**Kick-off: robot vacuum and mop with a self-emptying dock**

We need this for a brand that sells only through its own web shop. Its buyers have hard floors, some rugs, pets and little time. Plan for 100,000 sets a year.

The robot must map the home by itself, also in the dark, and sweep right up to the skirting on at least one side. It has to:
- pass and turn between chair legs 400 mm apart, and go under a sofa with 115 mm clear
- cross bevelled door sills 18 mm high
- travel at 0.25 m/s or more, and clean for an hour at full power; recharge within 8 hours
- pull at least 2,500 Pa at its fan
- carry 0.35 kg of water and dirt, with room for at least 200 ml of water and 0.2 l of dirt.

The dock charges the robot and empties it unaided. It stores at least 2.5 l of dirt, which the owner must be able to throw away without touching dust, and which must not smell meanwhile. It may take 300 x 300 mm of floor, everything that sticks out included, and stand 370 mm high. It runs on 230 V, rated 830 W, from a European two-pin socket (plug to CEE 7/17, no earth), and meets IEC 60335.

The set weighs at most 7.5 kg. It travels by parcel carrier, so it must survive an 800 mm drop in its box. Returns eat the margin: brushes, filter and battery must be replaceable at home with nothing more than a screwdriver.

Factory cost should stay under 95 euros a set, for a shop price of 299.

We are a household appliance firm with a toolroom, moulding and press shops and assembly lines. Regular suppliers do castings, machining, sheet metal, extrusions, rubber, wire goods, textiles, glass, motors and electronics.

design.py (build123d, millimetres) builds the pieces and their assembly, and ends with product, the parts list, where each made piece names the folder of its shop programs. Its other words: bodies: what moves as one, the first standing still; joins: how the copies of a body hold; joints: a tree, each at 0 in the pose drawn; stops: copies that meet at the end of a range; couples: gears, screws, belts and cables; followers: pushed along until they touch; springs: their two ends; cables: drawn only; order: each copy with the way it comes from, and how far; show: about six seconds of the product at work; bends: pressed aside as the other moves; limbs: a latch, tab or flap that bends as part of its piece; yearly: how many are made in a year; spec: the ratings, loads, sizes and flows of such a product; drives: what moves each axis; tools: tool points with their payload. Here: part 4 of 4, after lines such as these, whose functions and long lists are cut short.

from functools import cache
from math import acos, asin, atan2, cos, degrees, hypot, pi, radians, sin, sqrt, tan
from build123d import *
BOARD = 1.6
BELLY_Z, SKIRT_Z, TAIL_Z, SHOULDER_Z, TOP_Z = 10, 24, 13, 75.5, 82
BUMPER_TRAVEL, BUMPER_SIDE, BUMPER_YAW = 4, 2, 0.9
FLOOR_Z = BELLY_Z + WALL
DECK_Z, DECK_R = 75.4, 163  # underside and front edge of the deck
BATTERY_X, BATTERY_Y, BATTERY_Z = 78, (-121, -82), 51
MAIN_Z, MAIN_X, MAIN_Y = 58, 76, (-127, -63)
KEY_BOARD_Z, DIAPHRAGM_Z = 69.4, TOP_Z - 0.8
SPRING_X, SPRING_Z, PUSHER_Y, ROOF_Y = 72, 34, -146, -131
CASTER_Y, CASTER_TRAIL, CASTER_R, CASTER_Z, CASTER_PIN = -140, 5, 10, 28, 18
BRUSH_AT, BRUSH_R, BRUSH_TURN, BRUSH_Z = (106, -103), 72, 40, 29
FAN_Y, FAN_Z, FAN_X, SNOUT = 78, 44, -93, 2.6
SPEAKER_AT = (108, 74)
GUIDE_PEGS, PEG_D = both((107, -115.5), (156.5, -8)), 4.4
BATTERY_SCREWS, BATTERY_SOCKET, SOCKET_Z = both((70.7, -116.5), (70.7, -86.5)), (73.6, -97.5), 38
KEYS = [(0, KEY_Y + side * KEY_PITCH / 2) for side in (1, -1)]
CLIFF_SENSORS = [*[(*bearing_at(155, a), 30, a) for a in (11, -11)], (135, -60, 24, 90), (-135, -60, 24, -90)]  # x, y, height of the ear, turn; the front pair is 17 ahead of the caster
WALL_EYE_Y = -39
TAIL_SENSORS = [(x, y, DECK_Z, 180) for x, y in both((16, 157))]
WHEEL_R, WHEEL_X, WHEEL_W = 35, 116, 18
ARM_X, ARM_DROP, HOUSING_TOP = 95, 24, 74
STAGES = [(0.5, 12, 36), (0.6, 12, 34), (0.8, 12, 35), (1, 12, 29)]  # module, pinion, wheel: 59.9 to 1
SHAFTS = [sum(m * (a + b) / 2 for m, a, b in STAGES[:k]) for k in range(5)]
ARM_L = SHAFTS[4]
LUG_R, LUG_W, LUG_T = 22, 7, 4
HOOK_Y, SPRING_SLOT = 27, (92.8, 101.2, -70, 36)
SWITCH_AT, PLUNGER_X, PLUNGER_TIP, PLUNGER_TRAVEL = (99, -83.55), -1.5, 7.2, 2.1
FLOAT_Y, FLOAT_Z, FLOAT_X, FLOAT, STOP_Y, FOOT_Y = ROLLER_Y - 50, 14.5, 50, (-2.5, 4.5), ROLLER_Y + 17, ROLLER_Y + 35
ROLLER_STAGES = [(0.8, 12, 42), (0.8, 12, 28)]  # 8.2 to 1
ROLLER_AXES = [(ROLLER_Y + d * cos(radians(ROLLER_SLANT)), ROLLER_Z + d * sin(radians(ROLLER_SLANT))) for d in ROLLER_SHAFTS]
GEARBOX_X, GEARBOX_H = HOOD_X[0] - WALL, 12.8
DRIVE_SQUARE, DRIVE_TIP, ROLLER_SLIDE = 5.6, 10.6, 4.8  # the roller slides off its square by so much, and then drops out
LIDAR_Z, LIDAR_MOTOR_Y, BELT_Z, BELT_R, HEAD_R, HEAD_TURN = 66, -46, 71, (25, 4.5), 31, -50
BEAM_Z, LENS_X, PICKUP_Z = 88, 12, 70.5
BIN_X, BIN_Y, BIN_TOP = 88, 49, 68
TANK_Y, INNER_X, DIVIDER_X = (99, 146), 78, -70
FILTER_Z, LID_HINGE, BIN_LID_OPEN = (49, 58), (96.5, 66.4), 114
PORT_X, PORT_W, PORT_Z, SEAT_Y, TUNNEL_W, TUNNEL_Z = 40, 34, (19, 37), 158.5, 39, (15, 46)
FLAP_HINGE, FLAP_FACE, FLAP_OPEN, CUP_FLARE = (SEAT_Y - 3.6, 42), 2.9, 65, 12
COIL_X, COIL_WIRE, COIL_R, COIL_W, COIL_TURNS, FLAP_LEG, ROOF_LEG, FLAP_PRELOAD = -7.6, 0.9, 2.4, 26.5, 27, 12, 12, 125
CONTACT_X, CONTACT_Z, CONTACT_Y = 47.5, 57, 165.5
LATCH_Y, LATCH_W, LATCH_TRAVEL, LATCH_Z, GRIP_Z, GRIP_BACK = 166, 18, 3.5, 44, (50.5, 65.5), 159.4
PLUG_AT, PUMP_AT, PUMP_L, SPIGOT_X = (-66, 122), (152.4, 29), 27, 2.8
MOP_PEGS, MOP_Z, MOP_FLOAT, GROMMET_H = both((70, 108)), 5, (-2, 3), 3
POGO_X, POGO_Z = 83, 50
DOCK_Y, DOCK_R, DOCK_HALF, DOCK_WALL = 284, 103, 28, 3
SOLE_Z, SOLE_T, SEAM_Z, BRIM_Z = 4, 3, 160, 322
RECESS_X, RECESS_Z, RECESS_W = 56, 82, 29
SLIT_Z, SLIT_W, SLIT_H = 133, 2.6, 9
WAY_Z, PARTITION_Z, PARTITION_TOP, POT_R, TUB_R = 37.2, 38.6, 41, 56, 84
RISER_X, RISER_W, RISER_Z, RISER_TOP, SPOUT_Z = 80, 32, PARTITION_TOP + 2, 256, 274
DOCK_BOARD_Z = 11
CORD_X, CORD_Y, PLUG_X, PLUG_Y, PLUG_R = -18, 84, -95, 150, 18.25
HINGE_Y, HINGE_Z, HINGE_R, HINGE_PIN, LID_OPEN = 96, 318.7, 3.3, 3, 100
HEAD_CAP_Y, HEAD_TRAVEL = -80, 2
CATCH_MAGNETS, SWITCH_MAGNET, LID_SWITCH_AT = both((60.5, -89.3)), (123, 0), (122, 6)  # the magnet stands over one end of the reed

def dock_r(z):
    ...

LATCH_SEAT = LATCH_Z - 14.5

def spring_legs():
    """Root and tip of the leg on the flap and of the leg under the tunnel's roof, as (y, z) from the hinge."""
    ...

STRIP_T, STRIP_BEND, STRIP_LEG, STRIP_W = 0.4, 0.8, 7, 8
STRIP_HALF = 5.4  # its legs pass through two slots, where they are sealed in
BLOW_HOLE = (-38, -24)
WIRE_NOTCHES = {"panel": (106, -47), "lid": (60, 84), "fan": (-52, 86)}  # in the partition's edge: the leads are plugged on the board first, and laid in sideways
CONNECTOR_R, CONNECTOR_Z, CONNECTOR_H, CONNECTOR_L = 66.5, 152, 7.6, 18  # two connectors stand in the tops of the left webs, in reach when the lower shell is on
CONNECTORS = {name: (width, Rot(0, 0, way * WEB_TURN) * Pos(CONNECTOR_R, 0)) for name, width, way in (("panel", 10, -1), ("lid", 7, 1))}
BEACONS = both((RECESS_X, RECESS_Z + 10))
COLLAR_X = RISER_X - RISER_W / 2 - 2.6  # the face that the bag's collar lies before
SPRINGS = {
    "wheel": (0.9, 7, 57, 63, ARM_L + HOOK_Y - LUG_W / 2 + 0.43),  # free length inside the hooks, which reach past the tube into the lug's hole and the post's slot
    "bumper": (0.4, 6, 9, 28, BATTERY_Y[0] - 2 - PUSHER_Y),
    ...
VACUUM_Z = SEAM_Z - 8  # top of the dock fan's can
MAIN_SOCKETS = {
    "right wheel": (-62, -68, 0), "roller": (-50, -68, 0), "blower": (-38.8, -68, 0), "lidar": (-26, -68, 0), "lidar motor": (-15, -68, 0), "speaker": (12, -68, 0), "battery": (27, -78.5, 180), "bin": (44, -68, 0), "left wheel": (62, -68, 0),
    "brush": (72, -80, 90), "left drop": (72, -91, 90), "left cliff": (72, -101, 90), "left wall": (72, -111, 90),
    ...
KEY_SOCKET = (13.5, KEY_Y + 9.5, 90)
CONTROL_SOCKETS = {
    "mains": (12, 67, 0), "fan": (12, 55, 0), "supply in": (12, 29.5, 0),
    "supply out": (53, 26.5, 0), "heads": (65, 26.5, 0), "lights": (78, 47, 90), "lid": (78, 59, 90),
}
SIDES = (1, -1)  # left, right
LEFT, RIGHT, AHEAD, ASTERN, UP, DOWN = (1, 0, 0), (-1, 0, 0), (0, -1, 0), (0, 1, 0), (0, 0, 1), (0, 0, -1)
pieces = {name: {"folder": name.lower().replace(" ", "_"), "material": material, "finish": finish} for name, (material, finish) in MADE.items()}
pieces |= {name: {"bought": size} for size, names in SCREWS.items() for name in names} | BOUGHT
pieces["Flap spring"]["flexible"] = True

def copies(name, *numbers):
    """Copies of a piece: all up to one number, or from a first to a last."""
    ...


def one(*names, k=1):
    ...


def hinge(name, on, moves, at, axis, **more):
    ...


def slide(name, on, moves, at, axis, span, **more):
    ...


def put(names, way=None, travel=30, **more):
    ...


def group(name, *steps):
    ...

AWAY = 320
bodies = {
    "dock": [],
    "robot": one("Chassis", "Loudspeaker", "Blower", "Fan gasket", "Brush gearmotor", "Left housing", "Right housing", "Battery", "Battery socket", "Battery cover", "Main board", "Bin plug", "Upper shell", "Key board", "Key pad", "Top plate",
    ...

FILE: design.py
joints = [
    slide("travel", "dock", "robot", (0, 0, 0), AHEAD, [0, AWAY], loose=True),  # the robot steers freely on its two wheels, and backs onto the dock by its beacons
    {"name": "bumper", "type": "turn-slide", "on": "robot", "moves": "bumper", "at": [0, GUIDE_PEGS[0][1], DECK_Z], "axis": list(ASTERN), "about": list(UP),
     "range": {"slide": [0, BUMPER_TRAVEL], "turn": [-BUMPER_YAW, BUMPER_YAW]}, "after": {"bumper.slide": BUMPER_TRAVEL / 2}},  # struck on a flank it also goes 2 sideways
    hinge("caster swivel", "robot", "caster", (0, CASTER_Y, CASTER_Z), UP),
    hinge("caster roll", "caster", "caster roller", (0, CASTER_Y + CASTER_TRAIL, CASTER_R), LEFT),
    hinge("side brush", "robot", "side brush", (*BRUSH_AT, BRUSH_Z), DOWN),
    hinge("blower", "robot", "blower wheel", (FAN_X, FAN_Y, FAN_Z), RIGHT),
    hinge("roller float", "robot", "roller frame", (0, FLOAT_Y, FLOAT_Z), LEFT, range=list(FLOAT), lifted=True, holds_by="load"),  # it rides on the floor by its weight
    hinge("roller", "roller frame", "roller", (0, *ROLLER_AXES[0]), LEFT),
    hinge("roller idler", "roller frame", "roller idler", (GEARBOX_X, *ROLLER_AXES[1]), LEFT),
    hinge("roller rotor", "roller frame", "roller rotor", (GEARBOX_X, *ROLLER_AXES[2]), LEFT),
    hinge("lidar", "robot", "lidar head", (0, 0, LIDAR_Z), UP),
    hinge("lidar rotor", "robot", "lidar rotor", (0, LIDAR_MOTOR_Y, LIDAR_Z), UP),
    slide("bin", "robot", "bin", (0, BIN_Y, FLOOR_Z), ASTERN, [0, 135], comes_out=True, after={"travel": AWAY, "latch": LATCH_TRAVEL}, holds_by=["Latch-1", "Upper shell-1"]),
    slide("latch", "bin", "latch", (0, LATCH_Y, 56), DOWN, [0, LATCH_TRAVEL]),
    slide("mop", "bin", "mop", (0, MOP_PEGS[0][1], MOP_Z), UP, list(MOP_FLOAT), lifted=True),  # its springs press it on the floor with 2 N
    hinge("bin lid", "bin", "bin lid", (0, *LID_HINGE), RIGHT, range=[0, BIN_LID_OPEN], after={"travel": AWAY, "latch": LATCH_TRAVEL, "bin": 135}, holds_by="hand"),  # shut, it is held by its seal
    hinge("dock lid", "dock", "dock lid", (0, DOCK_Y + HINGE_Y, HINGE_Z), RIGHT, range=[0, LID_OPEN], holds_by="hand"),  # shut, it is held by two pairs of magnets; open, it leans past upright
    hinge("dock fan", "dock", "dock fan", (0, DOCK_Y, VACUUM_Z), DOWN),
]
couples = [
    {"follows": "roller idler", "drive": "roller", "ratio": -ROLLER_STAGES[1][2] / ROLLER_STAGES[1][1], "between": ["Roller idler-1", "Roller gear-1"]},
    {"follows": "roller rotor", "drive": "roller idler", "ratio": -ROLLER_STAGES[0][2] / ROLLER_STAGES[0][1], "between": ["Roller pinion-1", "Roller idler-1"]},
    {"follows": "lidar rotor", "drive": "lidar", "between": ["Lidar pulley-1", "Lidar rotor-1"], "belt": "Lidar belt-1"},
]
drives = [
    {"joint": "roller", "by": one("Roller motor", "Roller motor shaft"), "rated": 0.055, "peak": 0.17, "speed": 6000},
    {"joint": "side brush", "by": one("Brush gearmotor", "Brush shaft"), "rated": 0.03, "peak": 0.12, "speed": 1080},
    {"joint": "lidar", "by": one("Lidar motor", "Lidar motor shaft"), "rated": 0.003, "peak": 0.012, "speed": 1800},
    {"joint": "blower", "by": one("Blower", "Blower wheel"), "rated": 0.0097, "peak": 0.014, "speed": 156000},
    {"joint": "dock fan", "by": one("Dock fan motor", "Dock fan rotor"), "rated": 0.17, "peak": 0.25, "speed": 180000},
]
joins = [
    *[[f, "Dock sole-1", "glue"] for f in copies("Dock foot", 4)], *[[p, "Partition-1", "glue"] for p in copies("Sound pad", 2)],
    ["Panel-1", "Lower shell-1", "weld"], ["Light guide-1", "Lower shell-1", "glue"], ["Status lamp-1", "Light guide-1", "glue"], ["Lid switch-1", "Tub shell-1", "glue"],
    ["Top mount-1", "Dock fan motor-1", "press"], ["Foot mount-1", "Dock fan motor-1", "press"], ["Fan screen-1", "Tub shell-1", "rests"], ["Bag holder-1", "Riser-1", "glue"], ["Riser-1", "Tub shell-1", "glue"],
    ["Way gasket-1", "Partition-1", "glue"], ["Riser gasket-1", "Partition-1", "glue"], ["Bag seal-1", "Bag holder-1", "glue"], ["Dust bag-1", "Bag holder-1", "rests"],
    ["Lid gasket-1", "Dock lid-1", "glue"], *[[m, "Dock lid-1", "glue"] for m in copies("Lid magnet", 3)], *[[m, "Tub shell-1", "glue"] for m in copies("Shell magnet", 2)],
    ["Loudspeaker-1", "Chassis-1", "glue"], ["Fan gasket-1", "Blower-1", "glue"], ["Exhaust pad-1", "Upper shell-1", "glue"], ["Battery socket-1", "Chassis-1", "press"], *[[t, "Side brush-1", "glue"] for t in copies("Bristle tuft", 3)],
    ["Caster pin-1", "Caster fork-1", "snap"], ["Caster stem-1", "Caster fork-1", "press"], ["Scraper-1", "Roller guard-1", "press"], ["Throat seal-1", "Throat bellows-1", "glue"], ["Roller guard-1", "Roller frame-1", "snap"],
    ["Roller bush-1", "Roller gearbox-1", "press"], ["Idler pin-1", "Roller gearbox-1", "press"], ["Idler pin-1", "Gearbox cover-1", "press"], ["Roller pin-1", "Idle cap-1", "press"], ["Roller pinion-1", "Roller motor shaft-1", "press"],
    ["Drive cap-1", "Roller core-1", "glue"], ["Idle cap-1", "Roller core-1", "glue"], *[[v, "Roller core-1", "glue"] for v in copies("Roller blade", 2) + copies("Bristle strip", 2)],
    ["Top plate-1", "Upper shell-1", "snap"], ["Nose window-1", "Bumper-1", "glue"],
    ["Lidar bearing outer-1", "Lidar base-1", "press"], ["Lidar bearing inner-1", "Lidar rotor-1", "press"], ["Lidar link-1", "Lidar base-1", "glue"], ["Lidar pickup-1", "Lidar rotor-1", "glue"], ["Lidar pulley-1", "Lidar motor shaft-1", "press"],
    ["Filter seal-1", "Filter-1", "glue"], ["Bin lid seal-1", "Bin lid-1", "glue"], ["Sump-1", "Bin-1", "weld"],
    ["Tank cover-1", "Bin-1", "weld"], ["Bin fascia-1", "Bin-1", "weld"], ["Fill plug-1", "Tank cover-1", "press"], ["Inlet flap-1", "Bin-1", "press"], ["Bin socket-1", "Bin-1", "press"], ["Pump-1", "Bin-1", "press"],
    ["Mop cloth-1", "Mop plate-1", "glue"],  # by hook tape, so that it peels off for washing
]
stops = [
    *[{"joint": "bumper.slide", "at": at, "between": ["Bumper-1", "Upper shell-1"]} for at in (0, BUMPER_TRAVEL)],
    *[{"joint": "mop", "at": at, "between": ["Mop plate-1", "Mop grommet-1"]} for at in MOP_FLOAT],
    {"joint": "roller float", "at": FLOAT[0], "between": ["Roller frame-1", "Chassis-1"]}, {"joint": "roller float", "at": FLOAT[1], "between": ["Roller frame-1", "Upper shell-1"]},
    {"joint": "latch", "at": 0, "between": ["Latch-1", "Tank cover-1"]}, {"joint": "latch", "at": LATCH_TRAVEL, "between": ["Latch-1", "Bin-1"]},
    {"joint": "bin lid", "at": BIN_LID_OPEN, "between": ["Bin lid-1", "Tank cover-1"]}, {"joint": "dock lid", "at": LID_OPEN, "between": ["Dock lid-1", "Tub shell-1"]},
]
springs = [{"copy": "Latch spring-1", "from": ["bin", [0, LATCH_Y - 3.6, LATCH_SEAT]], "to": ["latch", [0, LATCH_Y - 3.6, LATCH_Z]]}]
followers, modules = [], []
RATIO = 1
for _, small, large in STAGES:
    RATIO *= large / small

for k, (side, name) in enumerate(zip(SIDES, ("left", "right")), 1):
    out, inward, x = (side, 0, 0), (-side, 0, 0), side * ARM_X
    arm, wheel, housing, nozzle = f"{name} arm", f"{name} wheel", f"{name.title()} housing-1", f"Nozzle-{k}"
    pins, cover_screws, motor_screws = copies("Gear pin", 2 * k - 1, 2 * k) + one("Third gear pin", k=k), copies("Arm screw", 3 * k - 2, 3 * k), copies("Wheel motor screw", 2 * k - 1, 2 * k)
    train = [(f"{name} rotor", f"Motor pinion-{k}"), (f"{name} first gear", f"First gear-{k}"), (f"{name} second gear", f"Second gear-{k}"), (f"{name} third gear", f"Third gear-{k}"), (wheel, f"Axle gear-{k}")]
    bodies[arm] = one("Wheel arm", "Arm cover", "Wheel motor", "Inner bush", "Outer bush", k=k) + pins + cover_screws + motor_screws
    bodies |= {body: [gear] for body, gear in train}
    bodies[f"{name} rotor"] += one("Wheel motor shaft", k=k)
    bodies[wheel] += one("Axle", "Wheel", "Tyre", k=k)
    bodies |= {f"{name} plunger": one("Drop plunger", k=k), f"{name} flap": one("Flap", k=k), f"{name} head": one("Charging head", k=k)}
    joints += [
        hinge(arm, "robot", arm, (x, -ARM_L, WHEEL_R), RIGHT, range=[0, ARM_DROP], lifted=True),
        *[hinge(body, arm, body, (x, along - ARM_L, WHEEL_R), LEFT) for (body, _), along in zip(train, SHAFTS)],
        slide(f"{name} plunger", "robot", f"{name} plunger", (side * (SWITCH_AT[0] + PLUNGER_X), SWITCH_AT[1] + PLUNGER_TIP, FLOOR_Z + 2.9), AHEAD, [0, PLUNGER_TRAVEL]),
        hinge(f"{name} flap", "bin", f"{name} flap", (side * PORT_X, *FLAP_HINGE), RIGHT, range=[-FLAP_OPEN, 5]),
        slide(f"{name} head", "dock", f"{name} head", (side * CONTACT_X, DOCK_Y - DOCK_R, CONTACT_Z), ASTERN, [-HEAD_TRAVEL, 2]),
    ]
    couples += [{"follows": a, "drive": b, "ratio": -large / small, "between": [first, second]} for (a, first), (b, second), (_, small, large) in reversed(list(zip(train, train[1:], STAGES)))]
    drives.append({"joint": wheel, "by": one("Wheel motor", "Wheel motor shaft", k=k), "rated": 0.16, "peak": 0.85, "speed": 490})
    followers += [
        {"joint": f"{name} plunger", "between": one("Drop plunger", "Wheel arm", k=k), "toward": -1},
        {"joint": f"{name} flap", "between": [f"Flap-{k}", nozzle], "toward": -1},
        {"joint": f"{name} head", "between": one("Charging head", "Charging strip", k=k), "toward": -1},
    ]
    stops += [{"joint": arm, "at": 0, "between": [f"Wheel arm-{k}", housing]}, {"joint": arm, "at": ARM_DROP, "between": [f"Wheel arm-{k}", "Chassis-1"]}]
    lug = [side * (ARM_X + LUG_T / 2), HOOK_Y - SPRINGS["wheel"][4], WHEEL_R + LUG_R]
    on_flap, on_roof = ([side * PORT_X + COIL_X + u, FLAP_HINGE[0] + tip[0], FLAP_HINGE[1] + tip[1]] for u, (_, tip) in zip((COIL_WIRE / 2, COIL_W - COIL_WIRE / 2), spring_legs()))
    springs += [
        {"copy": f"Wheel spring-{k}", "from": ["robot", [lug[0], HOOK_Y, lug[2]]], "to": [arm, lug]},
        {"copy": f"Bumper spring-{k}", "from": ["robot", [side * SPRING_X, BATTERY_Y[0] - 2, SPRING_Z]], "to": ["bumper", [side * SPRING_X, PUSHER_Y, SPRING_Z]]},
        {"copy": f"Head spring-{k}", "from": ["dock", [side * CONTACT_X, DOCK_Y + HEAD_CAP_Y, CONTACT_Z]], "to": [f"{name} head", [side * CONTACT_X, DOCK_Y + HEAD_CAP_Y - SPRINGS["head"][4], CONTACT_Z]]},
        {"copy": f"Flap spring-{k}", "from": ["bin", on_roof], "to": [f"{name} flap", on_flap]},
        {"copy": f"Mop spring-{k}", "from": ["bin", [*MOP_PEGS[k - 1], FLOOR_Z]], "to": ["mop", [*MOP_PEGS[k - 1], MOP_Z]]},
    ]
    joins += [
        *[[c, f"Wheel arm-{k}", "press"] for c in pins + one("Inner bush", k=k)], [*one("Outer bush", "Arm cover", k=k), "press"], [*one("Motor pinion", "Wheel motor shaft", k=k), "press"],
        [*one("Axle gear", "Axle", k=k), "press"], [*one("Wheel", "Axle", k=k), "press"], [*one("Tyre", "Wheel", k=k), "press"], [f"Drop switch-{k}", "Chassis-1", "press"],
        [f"Charging strip-{k}", "Bin fascia-1", "glue"], [f"Duct seal-{k}", nozzle, "glue"], [f"Nozzle seal-{k}", nozzle, "glue"], [f"Beacon-{k}", "Panel-1", "glue"], [f"Hinge pin-{k}", "Tub shell-1", "press"],
        [f"Mop grommet-{k}", "Bin-1", "glue"], [f"Flap seal-{k}", "Bin fascia-1", "glue"], [f"Pump hose-{k}", "Bin-1", "press"], [f"Pump hose-{k}", "Pump-1", "press"],
    ]
    modules += [
        group(f"{name} axle", put(f"Axle-{k}"), put(f"Axle gear-{k}", inward)),
        group(f"{name} cover", put(f"Arm cover-{k}"), put(f"Outer bush-{k}", out)),
        group(f"{name} wheel", put(f"Wheel-{k}"), put(f"Tyre-{k}", out)),
        group(f"{name} module", put(f"Wheel arm-{k}"), put(pins + one("Inner bush", k=k), out), put(one("Wheel motor", "Wheel motor shaft", k=k), inward), put(motor_screws, out), put(f"Motor pinion-{k}", out),
              put(f"First gear-{k}", out), put(f"@{name} axle", out), put(f"Second gear-{k}", out), put(f"Third gear-{k}", out), put(f"@{name} cover", out), put(cover_screws, out), put(f"@{name} wheel", out)),
        group(f"{name} flap", put(f"Flap-{k}"), put(f"Flap spring-{k}", LEFT, 30)),
        group(f"{name} nozzle", put(nozzle), put(f"Nozzle seal-{k}", AHEAD, 35), put(f"Duct seal-{k}", ASTERN)),
    ]

order = [
    *modules,
    group("gearbox", put("Roller gearbox-1"), put("Roller bush-1", LEFT), put("Idler pin-1", RIGHT), put(one("Roller motor", "Roller motor shaft"), LEFT), put(copies("Roller motor screw", 2), RIGHT), put("Roller gear-1", RIGHT),
          put("Roller pinion-1", RIGHT), put("Roller idler-1", RIGHT), put("Gearbox cover-1", RIGHT), put("Gearbox cover screw-1", RIGHT)),
    group("roller", put("Roller core-1"), put(copies("Roller blade", 2) + copies("Bristle strip", 2), LEFT, 150), put("Drive cap-1", RIGHT), put("Idle cap-1", LEFT), put("Roller pin-1", LEFT), put("End block-1", LEFT)),
    group("roller module", put("Roller frame-1"), put("@gearbox", RIGHT, 55), put(copies("Gearbox screw", 2), RIGHT), put("Throat bellows-1", ASTERN), put("Throat seal-1", ASTERN)),
    group("lidar head", put("Lidar rotor-1"), put("Lidar pickup-1", UP), put("Laser core-1", UP), put(copies("Laser screw", 2), DOWN), put("Lidar head-1", UP), put(copies("Lidar head screw", 2), DOWN)),
    group("lidar", put("Lidar base-1"), put("Lidar link-1", UP), put(one("Lidar bearing outer", "Lidar bearing inner"), UP), put(one("Lidar motor", "Lidar motor shaft"), DOWN), put(copies("Lidar motor screw", 2), UP),
          put("Lidar pulley-1", UP), put("@lidar head", UP), put("Lidar belt-1", in_place="wound"), put("Turret cap-1", UP, 40), put(copies("Cap screw", 2), DOWN)),
    group("upper shell", put("Upper shell-1"), put("@lidar", DOWN, 90), put(copies("Lidar screw", 4), DOWN, 60), put(copies("Infrared sensor", 3) + copies("Bump sensor", 2), DOWN, 60), put(copies("Sensor screw", 5), DOWN, 60),
          put(copies("Tail sensor", 2) + one("Exhaust pad"), DOWN, 70), put(copies("Tail screw", 2), DOWN, 70), put("Key board-1", DOWN, 60), put(copies("Key board screw", 2), DOWN, 60)),
    group("bumper", put("Bumper-1"), put("Nose window-1", ASTERN)),
    group("blower", put(one("Blower", "Blower wheel")), put("Fan gasket-1", LEFT)),
    group("caster roller", put("Caster roller-1"), put("Caster pin-1", LEFT)),
    group("caster", put("Caster fork-1"), put("@caster roller", DOWN)),
    group("guard", put("Roller guard-1"), put("Scraper-1", DOWN, 10)),
    group("side brush", put("Side brush-1"), *[put(f"Bristle tuft-{k + 1}", (cos(radians(BRUSH_TURN + 120 * k)), sin(radians(BRUSH_TURN + 120 * k)), 0), 10) for k in range(3)]),
    group("fascia", put("Bin fascia-1"), put(copies("Charging strip", 2), ASTERN), put(copies("Flap seal", 2), AHEAD)),
    group("mop", put("Mop plate-1"), put("Mop cloth-1", DOWN), put(copies("Mop spring", 2), UP)),
    group("filter", put("Filter-1"), put("Filter seal-1", UP, 10)),
    group("bin lid", put("Bin lid-1"), put("Bin lid seal-1", DOWN, 10)),
    group("bin", put("Bin-1"), put(one("Sump") + copies("Mop grommet", 2), DOWN, 10), put("Inlet flap-1", path=[[0, 15, 0], [0, 15, 60]]), put("Bin socket-1", AHEAD), put(copies("Pump hose", 2), UP, 60), put("Pump-1", UP, 60),
          put("@filter", UP), put("@bin lid", UP), put(["@left flap", "@right flap"], ASTERN, 40), put("Latch spring-1", UP, 40), put("Latch-1", UP, 40), put("Tank cover-1", path=[[0, 0, 12]]), put("Fill plug-1", UP), put("@fascia", ASTERN)),
    group("robot", put("Chassis-1"), put(copies("Cliff sensor", 4) + one("Loudspeaker", "Bin plug"), UP, 70), put(copies("Cliff screw", 4) + one("Plug screw"), UP, 60), put("Battery socket-1", DOWN, 55),
          put(one("Drop switch", "Drop plunger"), UP, 70), put(one("Drop switch", "Drop plunger", k=2), UP, 70),
          put("@blower", UP, 70), put(copies("Blower screw", 2), UP, 40), put(one("Brush gearmotor", "Brush shaft"), UP, 70), put(copies("Gearmotor screw", 3), UP, 60),
          put("@caster", DOWN), put("Caster stem-1", UP, 60), put("@roller module", UP, 80), put(copies("Pivot clip", 2), UP, 70), put(copies("Clip screw", 2), UP, 60),
          put(["@left module", "@right module"], UP, 80), put(one("Left housing", "Right housing"), UP, 50), put(copies("Housing screw", 6), UP, 50), put(copies("Wheel spring", 2), UP),
          put(copies("Bumper spring", 2), AHEAD, 45), put("Main board-1", UP), put(copies("Main board screw", 4), UP), put("@bin", ASTERN, 135), put("@upper shell", UP, 70), put(copies("Shell screw", 8), DOWN, 70),
          put("@bumper", UP, 70), put("Bumper strip-1", DOWN), put(copies("Strip screw", 4), DOWN), put("Key pad-1", UP), put("Top plate-1", UP, 35),
          put("Battery-1", DOWN, 55), put("Battery cover-1", DOWN), put(copies("Battery screw", 4), DOWN), put("@side brush", DOWN), put("Brush screw-1", DOWN),
          put("@roller", path=[[ROLLER_SLIDE, 0, 0], [0, 0, -50]]), put("@guard", DOWN), put("@mop", DOWN)),
    group("panel", put("Panel-1"), put(copies("Beacon", 2) + copies("Charging head", 2), ASTERN, 55), put(copies("Head spring", 2), ASTERN), put(copies("Head cap", 2), ASTERN), put(copies("Head cap screw", 4), ASTERN)),
    group("lower shell", put("Lower shell-1"), put("@panel", path=[[0, 62, 0], [0, 62, 170]]), put("Light guide-1", path=[[0, 10, 0], [0, 10, 50]]), put("Status lamp-1", path=[[0, 12, 0], [0, 12, 50]])),
    group("bag holder", put("Bag holder-1"), put("Bag seal-1", RIGHT)),
    group("tub shell", put("Tub shell-1"), put("Lid switch-1", DOWN, 170), put(copies("Shell magnet", 2), UP), put("Riser-1", DOWN, 110), put("@bag holder", UP, 90)),
    group("dock lid", put("Dock lid-1"), put(one("Lid gasket") + copies("Lid magnet", 3), DOWN)),
    group("partition", put("Partition-1"), put("Way gasket-1", DOWN), put(one("Riser gasket", "Panel connector", "Lid connector"), UP, 130)),
    put("Dock sole-1"), put(copies("Dock foot", 4), DOWN, 10), put(one("Power supply", "Control board"), UP, 40), put(copies("Dock board screw", 8), UP, 40), put("Mains plug-1", UP), put("Cord clamp-1", UP, 40), put(copies("Cord screw", 2), UP, 40),
    put("@partition", UP), put(copies("Partition screw", 5), UP), put(one("Foot mount") + copies("Sound pad", 2), UP, 130),
    put(one("Dock fan motor", "Dock fan rotor"), UP, 130), put("Top mount-1", UP), put("@lower shell", UP, 260), put(["@left nozzle", "@right nozzle"], AHEAD), put(copies("Nozzle screw", 4), AHEAD, 50),
    put("@tub shell", UP, 130), put(copies("Tub screw", 4), UP, 180), put("Motor filter-1", UP, 170), put("Fan screen-1", UP, 170), put("Dust bag-1", UP, 160), put("@dock lid", UP), put("Hinge pin-1", LEFT, 50), put("Hinge pin-2", RIGHT, 50),
    put("@robot", AHEAD, 80),
]


# Wiring

WIRE, THIN, MAINS, RUN_Z = 1.3, 1.1, 2.2, 71  # power cores, signal cores and ribbons, mains cores; in the robot most run at this height, under the deck


def cable(d, colours, *corners, body="robot", last=None, shift=0):
    """A core of each colour, side by side: straight runs between the corners, bent at over three diameters. The last point may lie on another body."""
    points = [Vector(x, y + shift, z) for x, y, z in corners]
    ways = [(b - a).normalized() for a, b in zip(points, points[1:])]
    through = [(points[0], ways[0])]
    for corner, before, after in zip(points[1:], ways, ways[1:]):
        back = 3.3 * d * tan(radians(before.get_angle(after)) / 2)
        through += [(corner - before * back, before), (corner + after * back, after)]
    through.append((points[-1], ways[-1]))
    colours, cores = colours.split(), []
    for k, colour in enumerate(colours):
        aside = Vector(1, 1, 1) * (k - (len(colours) - 1) / 2) * 0.72 * d
        first, end = (aside - way * aside.dot(way) for way in (ways[0], ways[-1]))
        rows = [[body, [round(v, 2) for v in at + by], [round(v, 3) for v in way]] for (at, way), by in zip(through, [first, *[aside] * (len(through) - 2), end])]
        rows[-1][0] = last or body
        cores.append({"d": d, "finish": f"{colour} rubber", "through": rows})
    return cores


def lead(socket, d, colours, *corners, rise=RUN_Z, last=None):
    """From a socket of the main board."""
    x, y, _ = MAIN_SOCKETS[socket]
    return cable(d, colours, (x, y, MAIN_Z + BOARD + 5.5), (x, y, rise), *corners, last=last)


def dock_lead(socket, d, colours, rise, *corners, last=None):
    """From a socket of the control board."""
    x, y, _ = CONTROL_SOCKETS[socket]
    return cable(d, colours, (x, y, DOCK_BOARD_Z + BOARD + 5.5), (x, y, rise), *corners, body="dock", last=last, shift=DOCK_Y)


def side_leads(side, name):
    at = lambda *corners: [(side * x, y, z) for x, y, z in corners]
    notch, (x, y, z, _) = SWITCH_AT[1] - 2, CLIFF_SENSORS[0]
    return [
        lead(f"{name} wheel", WIRE, "red white black", *at((50, -56, RUN_Z), (50, -56, WHEEL_R), (57.2, -56, WHEEL_R)), last=f"{name} arm"),
        lead(f"{name} drop", THIN, "white black", *at((87.5, notch, RUN_Z), (87.5, notch, 32.5), (96, notch, 32.5), (96, notch + 2, FLOOR_Z + 5.8))),
        lead(f"{name} cliff", THIN, "blue", *at((127, -96, RUN_Z), (135, -60, RUN_Z - 14), (135, -60, 26))),
        lead(f"{name} wall", THIN, "grey", *at((125, -99, RUN_Z + 1.5), (146, -55, RUN_Z + 1.5), (153, WALL_EYE_Y, RUN_Z - 5), (153, WALL_EYE_Y, 57)), rise=RUN_Z + 1.5),
        lead(f"{name} front cliff", THIN, "blue", *at((38, -142, RUN_Z), (x, y, 58), (x, y, z + 2))),
        lead(f"{name} tail", THIN, "grey", *at((50, -95, DECK_Z - 0.8), (50, 135, DECK_Z - 0.8), (34, TAIL_SENSORS[0][1], DECK_Z - 2), (TAIL_SENSORS[0][0] + 5, TAIL_SENSORS[0][1], DECK_Z - 2)), rise=DECK_Z - 0.8),
        lead(f"{name} bump", THIN, "white", *at((61.5, -130, RUN_Z), (61.5, -130, 46), (61.5, -139, 46), (61.5, -139, 64), (SPRING_X - 6.4, -139, 64))),
    ]


def at_connector(name, way, *reach):
    """Points on a connector's axis, so far out from one of its ends."""
    return [tuple((CONNECTORS[name][1] * Pos(0, way * (CONNECTOR_L / 2 + out), CONNECTOR_Z + CONNECTOR_H / 2)).position) for out in reach]


def to_connector(socket, d, colours, rise, aside):
    """Round the suction way, up through its notch, to the panel's connector."""
    x, y = WIRE_NOTCHES["panel"]
    return dock_lead(socket, d, colours, rise, (86, 28, rise), (x, 28, rise), (x, y + aside, rise), (x, y + aside, 100), (80, -28, 140), *at_connector("panel", 1, 12, 0))


def panel_lead(d, colours, *corners, last=None):
    return cable(d, colours, *at_connector("panel", -1, 0, 14), (30, -68, 140), *corners, body="dock", last=last, shift=DOCK_Y)


def panel_leads(side, name):
    return [
        panel_lead(WIRE, "red" if side > 0 else "black", (side * 30, -68, 75), (side * CONTACT_X, -66, CONTACT_Z), (side * CONTACT_X, HEAD_CAP_Y + 4, CONTACT_Z), last=f"{name} head"),
        panel_lead(THIN, "white black", (side * 40, -68, 100), (side * RECESS_X, -68, BEACONS[0][1]), (side * RECESS_X, -79, BEACONS[0][1])),
    ]


def wire_way(z):
    """Along the bin, from its socket into the dry room."""
    return [(POGO_X - 0.6, BIN_Y + 2, z), (POGO_X - 0.6, TANK_Y[1] + 2, z)]

# Rails
#   230 V, 4 A: cord, T5A fuse, varistor and X capacitor on the control board; the fused live feeds the power supply, and the dock fan (3.5 A) through a 16 A relay and a triac that starts it softly.
#   20 V, 1.5 A: power supply to the control board; relay coil, 5 V for its controller, and the heads through a switch and shunt, once the robot's 11.5 kilohm is seen on them.
#   20 V, 1 A in the robot: heads, strips, bin plug, T2A fuse, BQ24650 charger (1 A, 16.8 V, thermistor), pack; and through a diode the 5 V converter, so that a flat robot wakes on its dock.
#   14.4 V, 4 A, 6 A at the limits: pack with its protection board and thermistor, VH plug, T6.3A fuse, main switch, battery plane. The start key turns the switch on and the controller holds it.
#   5 V, 2 A: AP63205; lidar through an AO3401A switch, its motor, pump, amplifier. 3.3 V, 0.5 A: AMS1117 from 5 V; controllers, gyro, sensors, encoders.
# Drivers and inputs, each on the lead from the socket of its name
#   Wheel motors: a DRV8870 each, limited to 1.5 A (stall 1.3 A), which also brakes; Hall encoders on timer inputs, in the same lead.
#   Roller motor: a DRV8870, limited to 2.2 A, whose shunt tells of a jam. Blower: 2.4 A from the pack, with PWM and speed wires. Both have XH plugs, for 3 A.
#   Side brush, pump and lidar motor: an AO3400A each, with a freewheeling diode; the brush has a shunt and a resettable fuse against a stall. Laser core: 5 V and serial data, through the lidar link and its pickup.
#   Cliff and wall sensors: analogue inputs. Bump sensors and drop switches: digital inputs that halt the drives. Nose and tail receivers: digital inputs, for the beacons. Keys: ESP32-S3. Loudspeaker: PAM8302A.
#   Bin: the controller sees it by the pump's coil, between the pump's pulses; without it, blower and roller stay off.
#   Dock: an ATtiny1614; beacons and status lamp on a 2N7002 each; the lid switch in series with the relay's coil.
# Plugs: loudspeaker, drop switches and lid switch have ZH plugs, which mate with no socket that carries a supply rail. The heads have a three-way XH plug, the dock's 20 V supply a two-way one. The three mains sockets have coding ribs in different places, each for its own plug.
TAG_Y, TAG_Z = ROLLER_AXES[2][0] - 5.9, ROLLER_AXES[2][1] + 7
leads = [
    *side_leads(1, "left"), *side_leads(-1, "right"),
    cable(1.6, "red white black", (MAIN_SOCKETS["battery"][0], -73, 64), (MAIN_SOCKETS["battery"][0], -50.5, 64), (83, -50.5, 64), (83, -75, 55), (83, BATTERY_SOCKET[1], 55), (BATTERY_SOCKET[0] + 3.5, BATTERY_SOCKET[1], 55)),
    cable(1.6, "red white black", (67.5, -109.5, 46), (73.6, -109.5, 46), (73.6, -109.5, 15.5), (*BATTERY_SOCKET, 15.5), (*BATTERY_SOCKET, SOCKET_Z)),  # the pack's own lead, long enough to plug in with the pack outside
    lead("roller", WIRE, "red black", (-44, -54, RUN_Z), (-40, -42, 60), (-22, -38, TAG_Z), (-22, TAG_Y, TAG_Z), (-32.2, TAG_Y, TAG_Z), last="roller frame"),
    lead("blower", WIRE, "red white black", (-58, -40, RUN_Z + 1.5), (-58, 43.2, RUN_Z + 1.5), (-117.5, 43.2, RUN_Z + 1.5), (-117.5, FAN_Y, RUN_Z + 1.5), (-117.5, FAN_Y, FAN_Z + 18), rise=RUN_Z + 1.5),
    lead("lidar", THIN, "red white black", (-19, -57, RUN_Z), (-19, -52, 50), (8, -12, 51), (8, 0, 51), (8, 0, LIDAR_Z - 7.5), (4.5, 0, LIDAR_Z - 6)),
    cable(THIN, "red black", (-3, -4, PICKUP_Z + 2), (-3, -4, 76), body="lidar head"),
    lead("lidar motor", THIN, "red black", (-15, -58, RUN_Z), (-15, -58, 45), (0, LIDAR_MOTOR_Y - 8.1, 45), (0, LIDAR_MOTOR_Y - 8.1, 50.7)),
    lead("speaker", THIN, "red black", (56, -40, RUN_Z + 2), (56, 43.2, RUN_Z + 2), (SPEAKER_AT[0], 43.2, RUN_Z + 2), (SPEAKER_AT[0], SPEAKER_AT[1] - 4, 45), (SPEAKER_AT[0], SPEAKER_AT[1] - 4, FLOOR_Z + 5), rise=RUN_Z + 2),
    lead("bin", WIRE, "red white black", (POGO_X - 1, -30, RUN_Z), (POGO_X - 1, 20, RUN_Z), (POGO_X, 32, POGO_Z + 3), (POGO_X, BIN_Y - 8, POGO_Z + 3)),
    lead("brush", THIN, "red black", (96, -103, RUN_Z), (96, -103, BRUSH_Z + 32)),
    lead("nose", THIN, "grey", (-22, -128, RUN_Z), (-21, -146, 64), (-16, -156, 59), (-6, -156, 59)),
    lead("keys", THIN, "white", (35, -104, RUN_Z + 1.5), (24, -102, RUN_Z + 1.5), (24, KEY_SOCKET[1], RUN_Z + 1.5), (KEY_SOCKET[0] + 2.5, KEY_SOCKET[1], RUN_Z + 1.5), rise=RUN_Z + 1.5),
    *[cable(THIN, colour, *wire_way(z), (70, TANK_Y[1] + 2, z), (58, TANK_Y[1] + 2, z + 6), (side * CONTACT_X, TANK_Y[1] + 2, z + 6), (side * CONTACT_X, CONTACT_Y - STRIP_LEG, CONTACT_Z + STRIP_HALF), body="bin")
      for side, colour, z in ((1, "red", 54), (-1, "black", 56))],
    cable(THIN, "red black", *wire_way(51.5), (20, TANK_Y[1] + 2, 51.5), (12, PUMP_AT[0], 62), (0, PUMP_AT[0], 62), (0, PUMP_AT[0], PUMP_AT[1] + PUMP_L), body="bin"),
    # Dock
    dock_lead("mains", 4, "white", 34, (CORD_X, 67, 34), (CORD_X, 67, SOLE_Z + 3), (CORD_X, PLUG_Y, SOLE_Z + 3), (PLUG_X + 49, PLUG_Y, PLUG_R), (PLUG_X + 38, PLUG_Y, PLUG_R)),  # flat, 4 x 6.3, and 1.5 m long
    dock_lead("supply in", MAINS, "brown blue", 32, (-10, 30, 32), (-10, 30, DOCK_BOARD_Z + 10)),
    dock_lead("supply out", WIRE, "red black", 33, (50, -1, 33), (-80, -1, 33), (-80, 30, 33), (-80, 30, DOCK_BOARD_Z + 10)),  # the low-voltage leads keep 20 and more from the mains cores
    dock_lead("fan", 4, "black", 32, (-45, 55, 32), (*WIRE_NOTCHES["fan"], 32), (*WIRE_NOTCHES["fan"], 74), (-82, 58, 74), (-82, 0, 74), (-49, 0, 74)),  # two cores in a sheath, with spade sockets
    to_connector("heads", WIRE, "red black", 30, 2), to_connector("lights", THIN, "white grey yellow black", 33, -1.5),
    *panel_leads(1, "left"), *panel_leads(-1, "right"),
    panel_lead(THIN, "white black", (0, -74, SLIT_Z), (0, DOCK_WALL + 11.5 - dock_r(SLIT_Z), SLIT_Z)),
    dock_lead("lid", THIN, "white black", 33, (62, 85, 33), (62, 85, 100), *at_connector("lid", 1, 12, 0)),
    cable(THIN, "white black", *at_connector("lid", -1, 0, 14), (74, 26, 80), (90, 30, 80), (98, 26, 148), (*LID_SWITCH_AT, 150), (*LID_SWITCH_AT, BRIM_Z - DOCK_WALL - 4), body="dock", shift=DOCK_Y),  # with a loop, to plug it in before the tub is set down
]
cables = [core for cores in leads for core in cores]
ROLLED = degrees(AWAY / WHEEL_R)

product = {
    "name": "Robot vacuum and mop with self-emptying dock",
    "yearly": 100000,
    "pieces": pieces,
    "bodies": bodies,
    "joins": joins,
    "joints": joints,
    "couples": couples,
    "drives": drives,
    "followers": followers,
    "stops": stops,
    "limbs": [{"name": f"{name} key", "of": "Key pad-1", "box": [[x - 4.8, y - 4.8, DECK_Z], [x + 4.8, y + 4.8, TOP_Z + 1]], "at": [x, y + 4.8, DIAPHRAGM_Z], "axis": list(LEFT), "range": [0, 5.5]} for name, (x, y) in zip(("start", "home"), KEYS)],
    "springs": springs,
    "bends": [
        ["Throat bellows-1", "Roller frame-1"], ["Throat seal-1", "Bin-1"], *[[seal, "Bin fascia-1"] for seal in copies("Nozzle seal", 2)],
    ],
    "cables": cables,
    "order": order,
    "show": [
        {"move": {"travel": AWAY, "left wheel": ROLLED, "right wheel": ROLLED, "caster roll": degrees(AWAY / CASTER_R), "side brush": 1080, "roller": 2160, "lidar": 1080, "blower": 3600}, "seconds": 2},
        {"move": {"bumper.slide": BUMPER_TRAVEL, "lidar": 1200}, "seconds": 0.2},
        {"move": {"bumper.slide": 0, "caster swivel": 180, "lidar": 1440}, "seconds": 0.4},
        {"move": {"travel": 0, "left wheel": 0, "right wheel": 0, "caster roll": 2 * degrees(AWAY / CASTER_R), "side brush": 2160, "roller": 4320, "lidar": 2520, "blower": 7200}, "seconds": 2},
        {"move": {"dock fan": 3600}, "seconds": 0.5, "steady": True},
        {"move": {"dock lid": LID_OPEN}, "seconds": 0.8},
        {"move": {"dock lid": 0}, "seconds": 0.6},
    ],
    "tools": [{"on": "Bin-1", "at": [0, TANK_Y[0], FAN_Z], "payload_kg": 0.35}],  # water and dirt
    "spec": {
        "grams": 6800,
        "volts": 230,
        "watts": 830,
        "flows": [
            {"of": "air", "in": [PORT_X, TANK_Y[0] + 10, sum(PORT_Z) / 2], "out": [COLLAR_X - 10, DOCK_Y, SPOUT_Z], "bore": 12},  # dirt, from the bin into the bag
            {"of": "air", "in": [BLOW_HOLE[0], DOCK_Y + BLOW_HOLE[1], PARTITION_Z], "out": [-PORT_X, TANK_Y[0] + 10, sum(PORT_Z) / 2], "bore": 12},  # exhaust, to stir the bin
        ],
    },
}
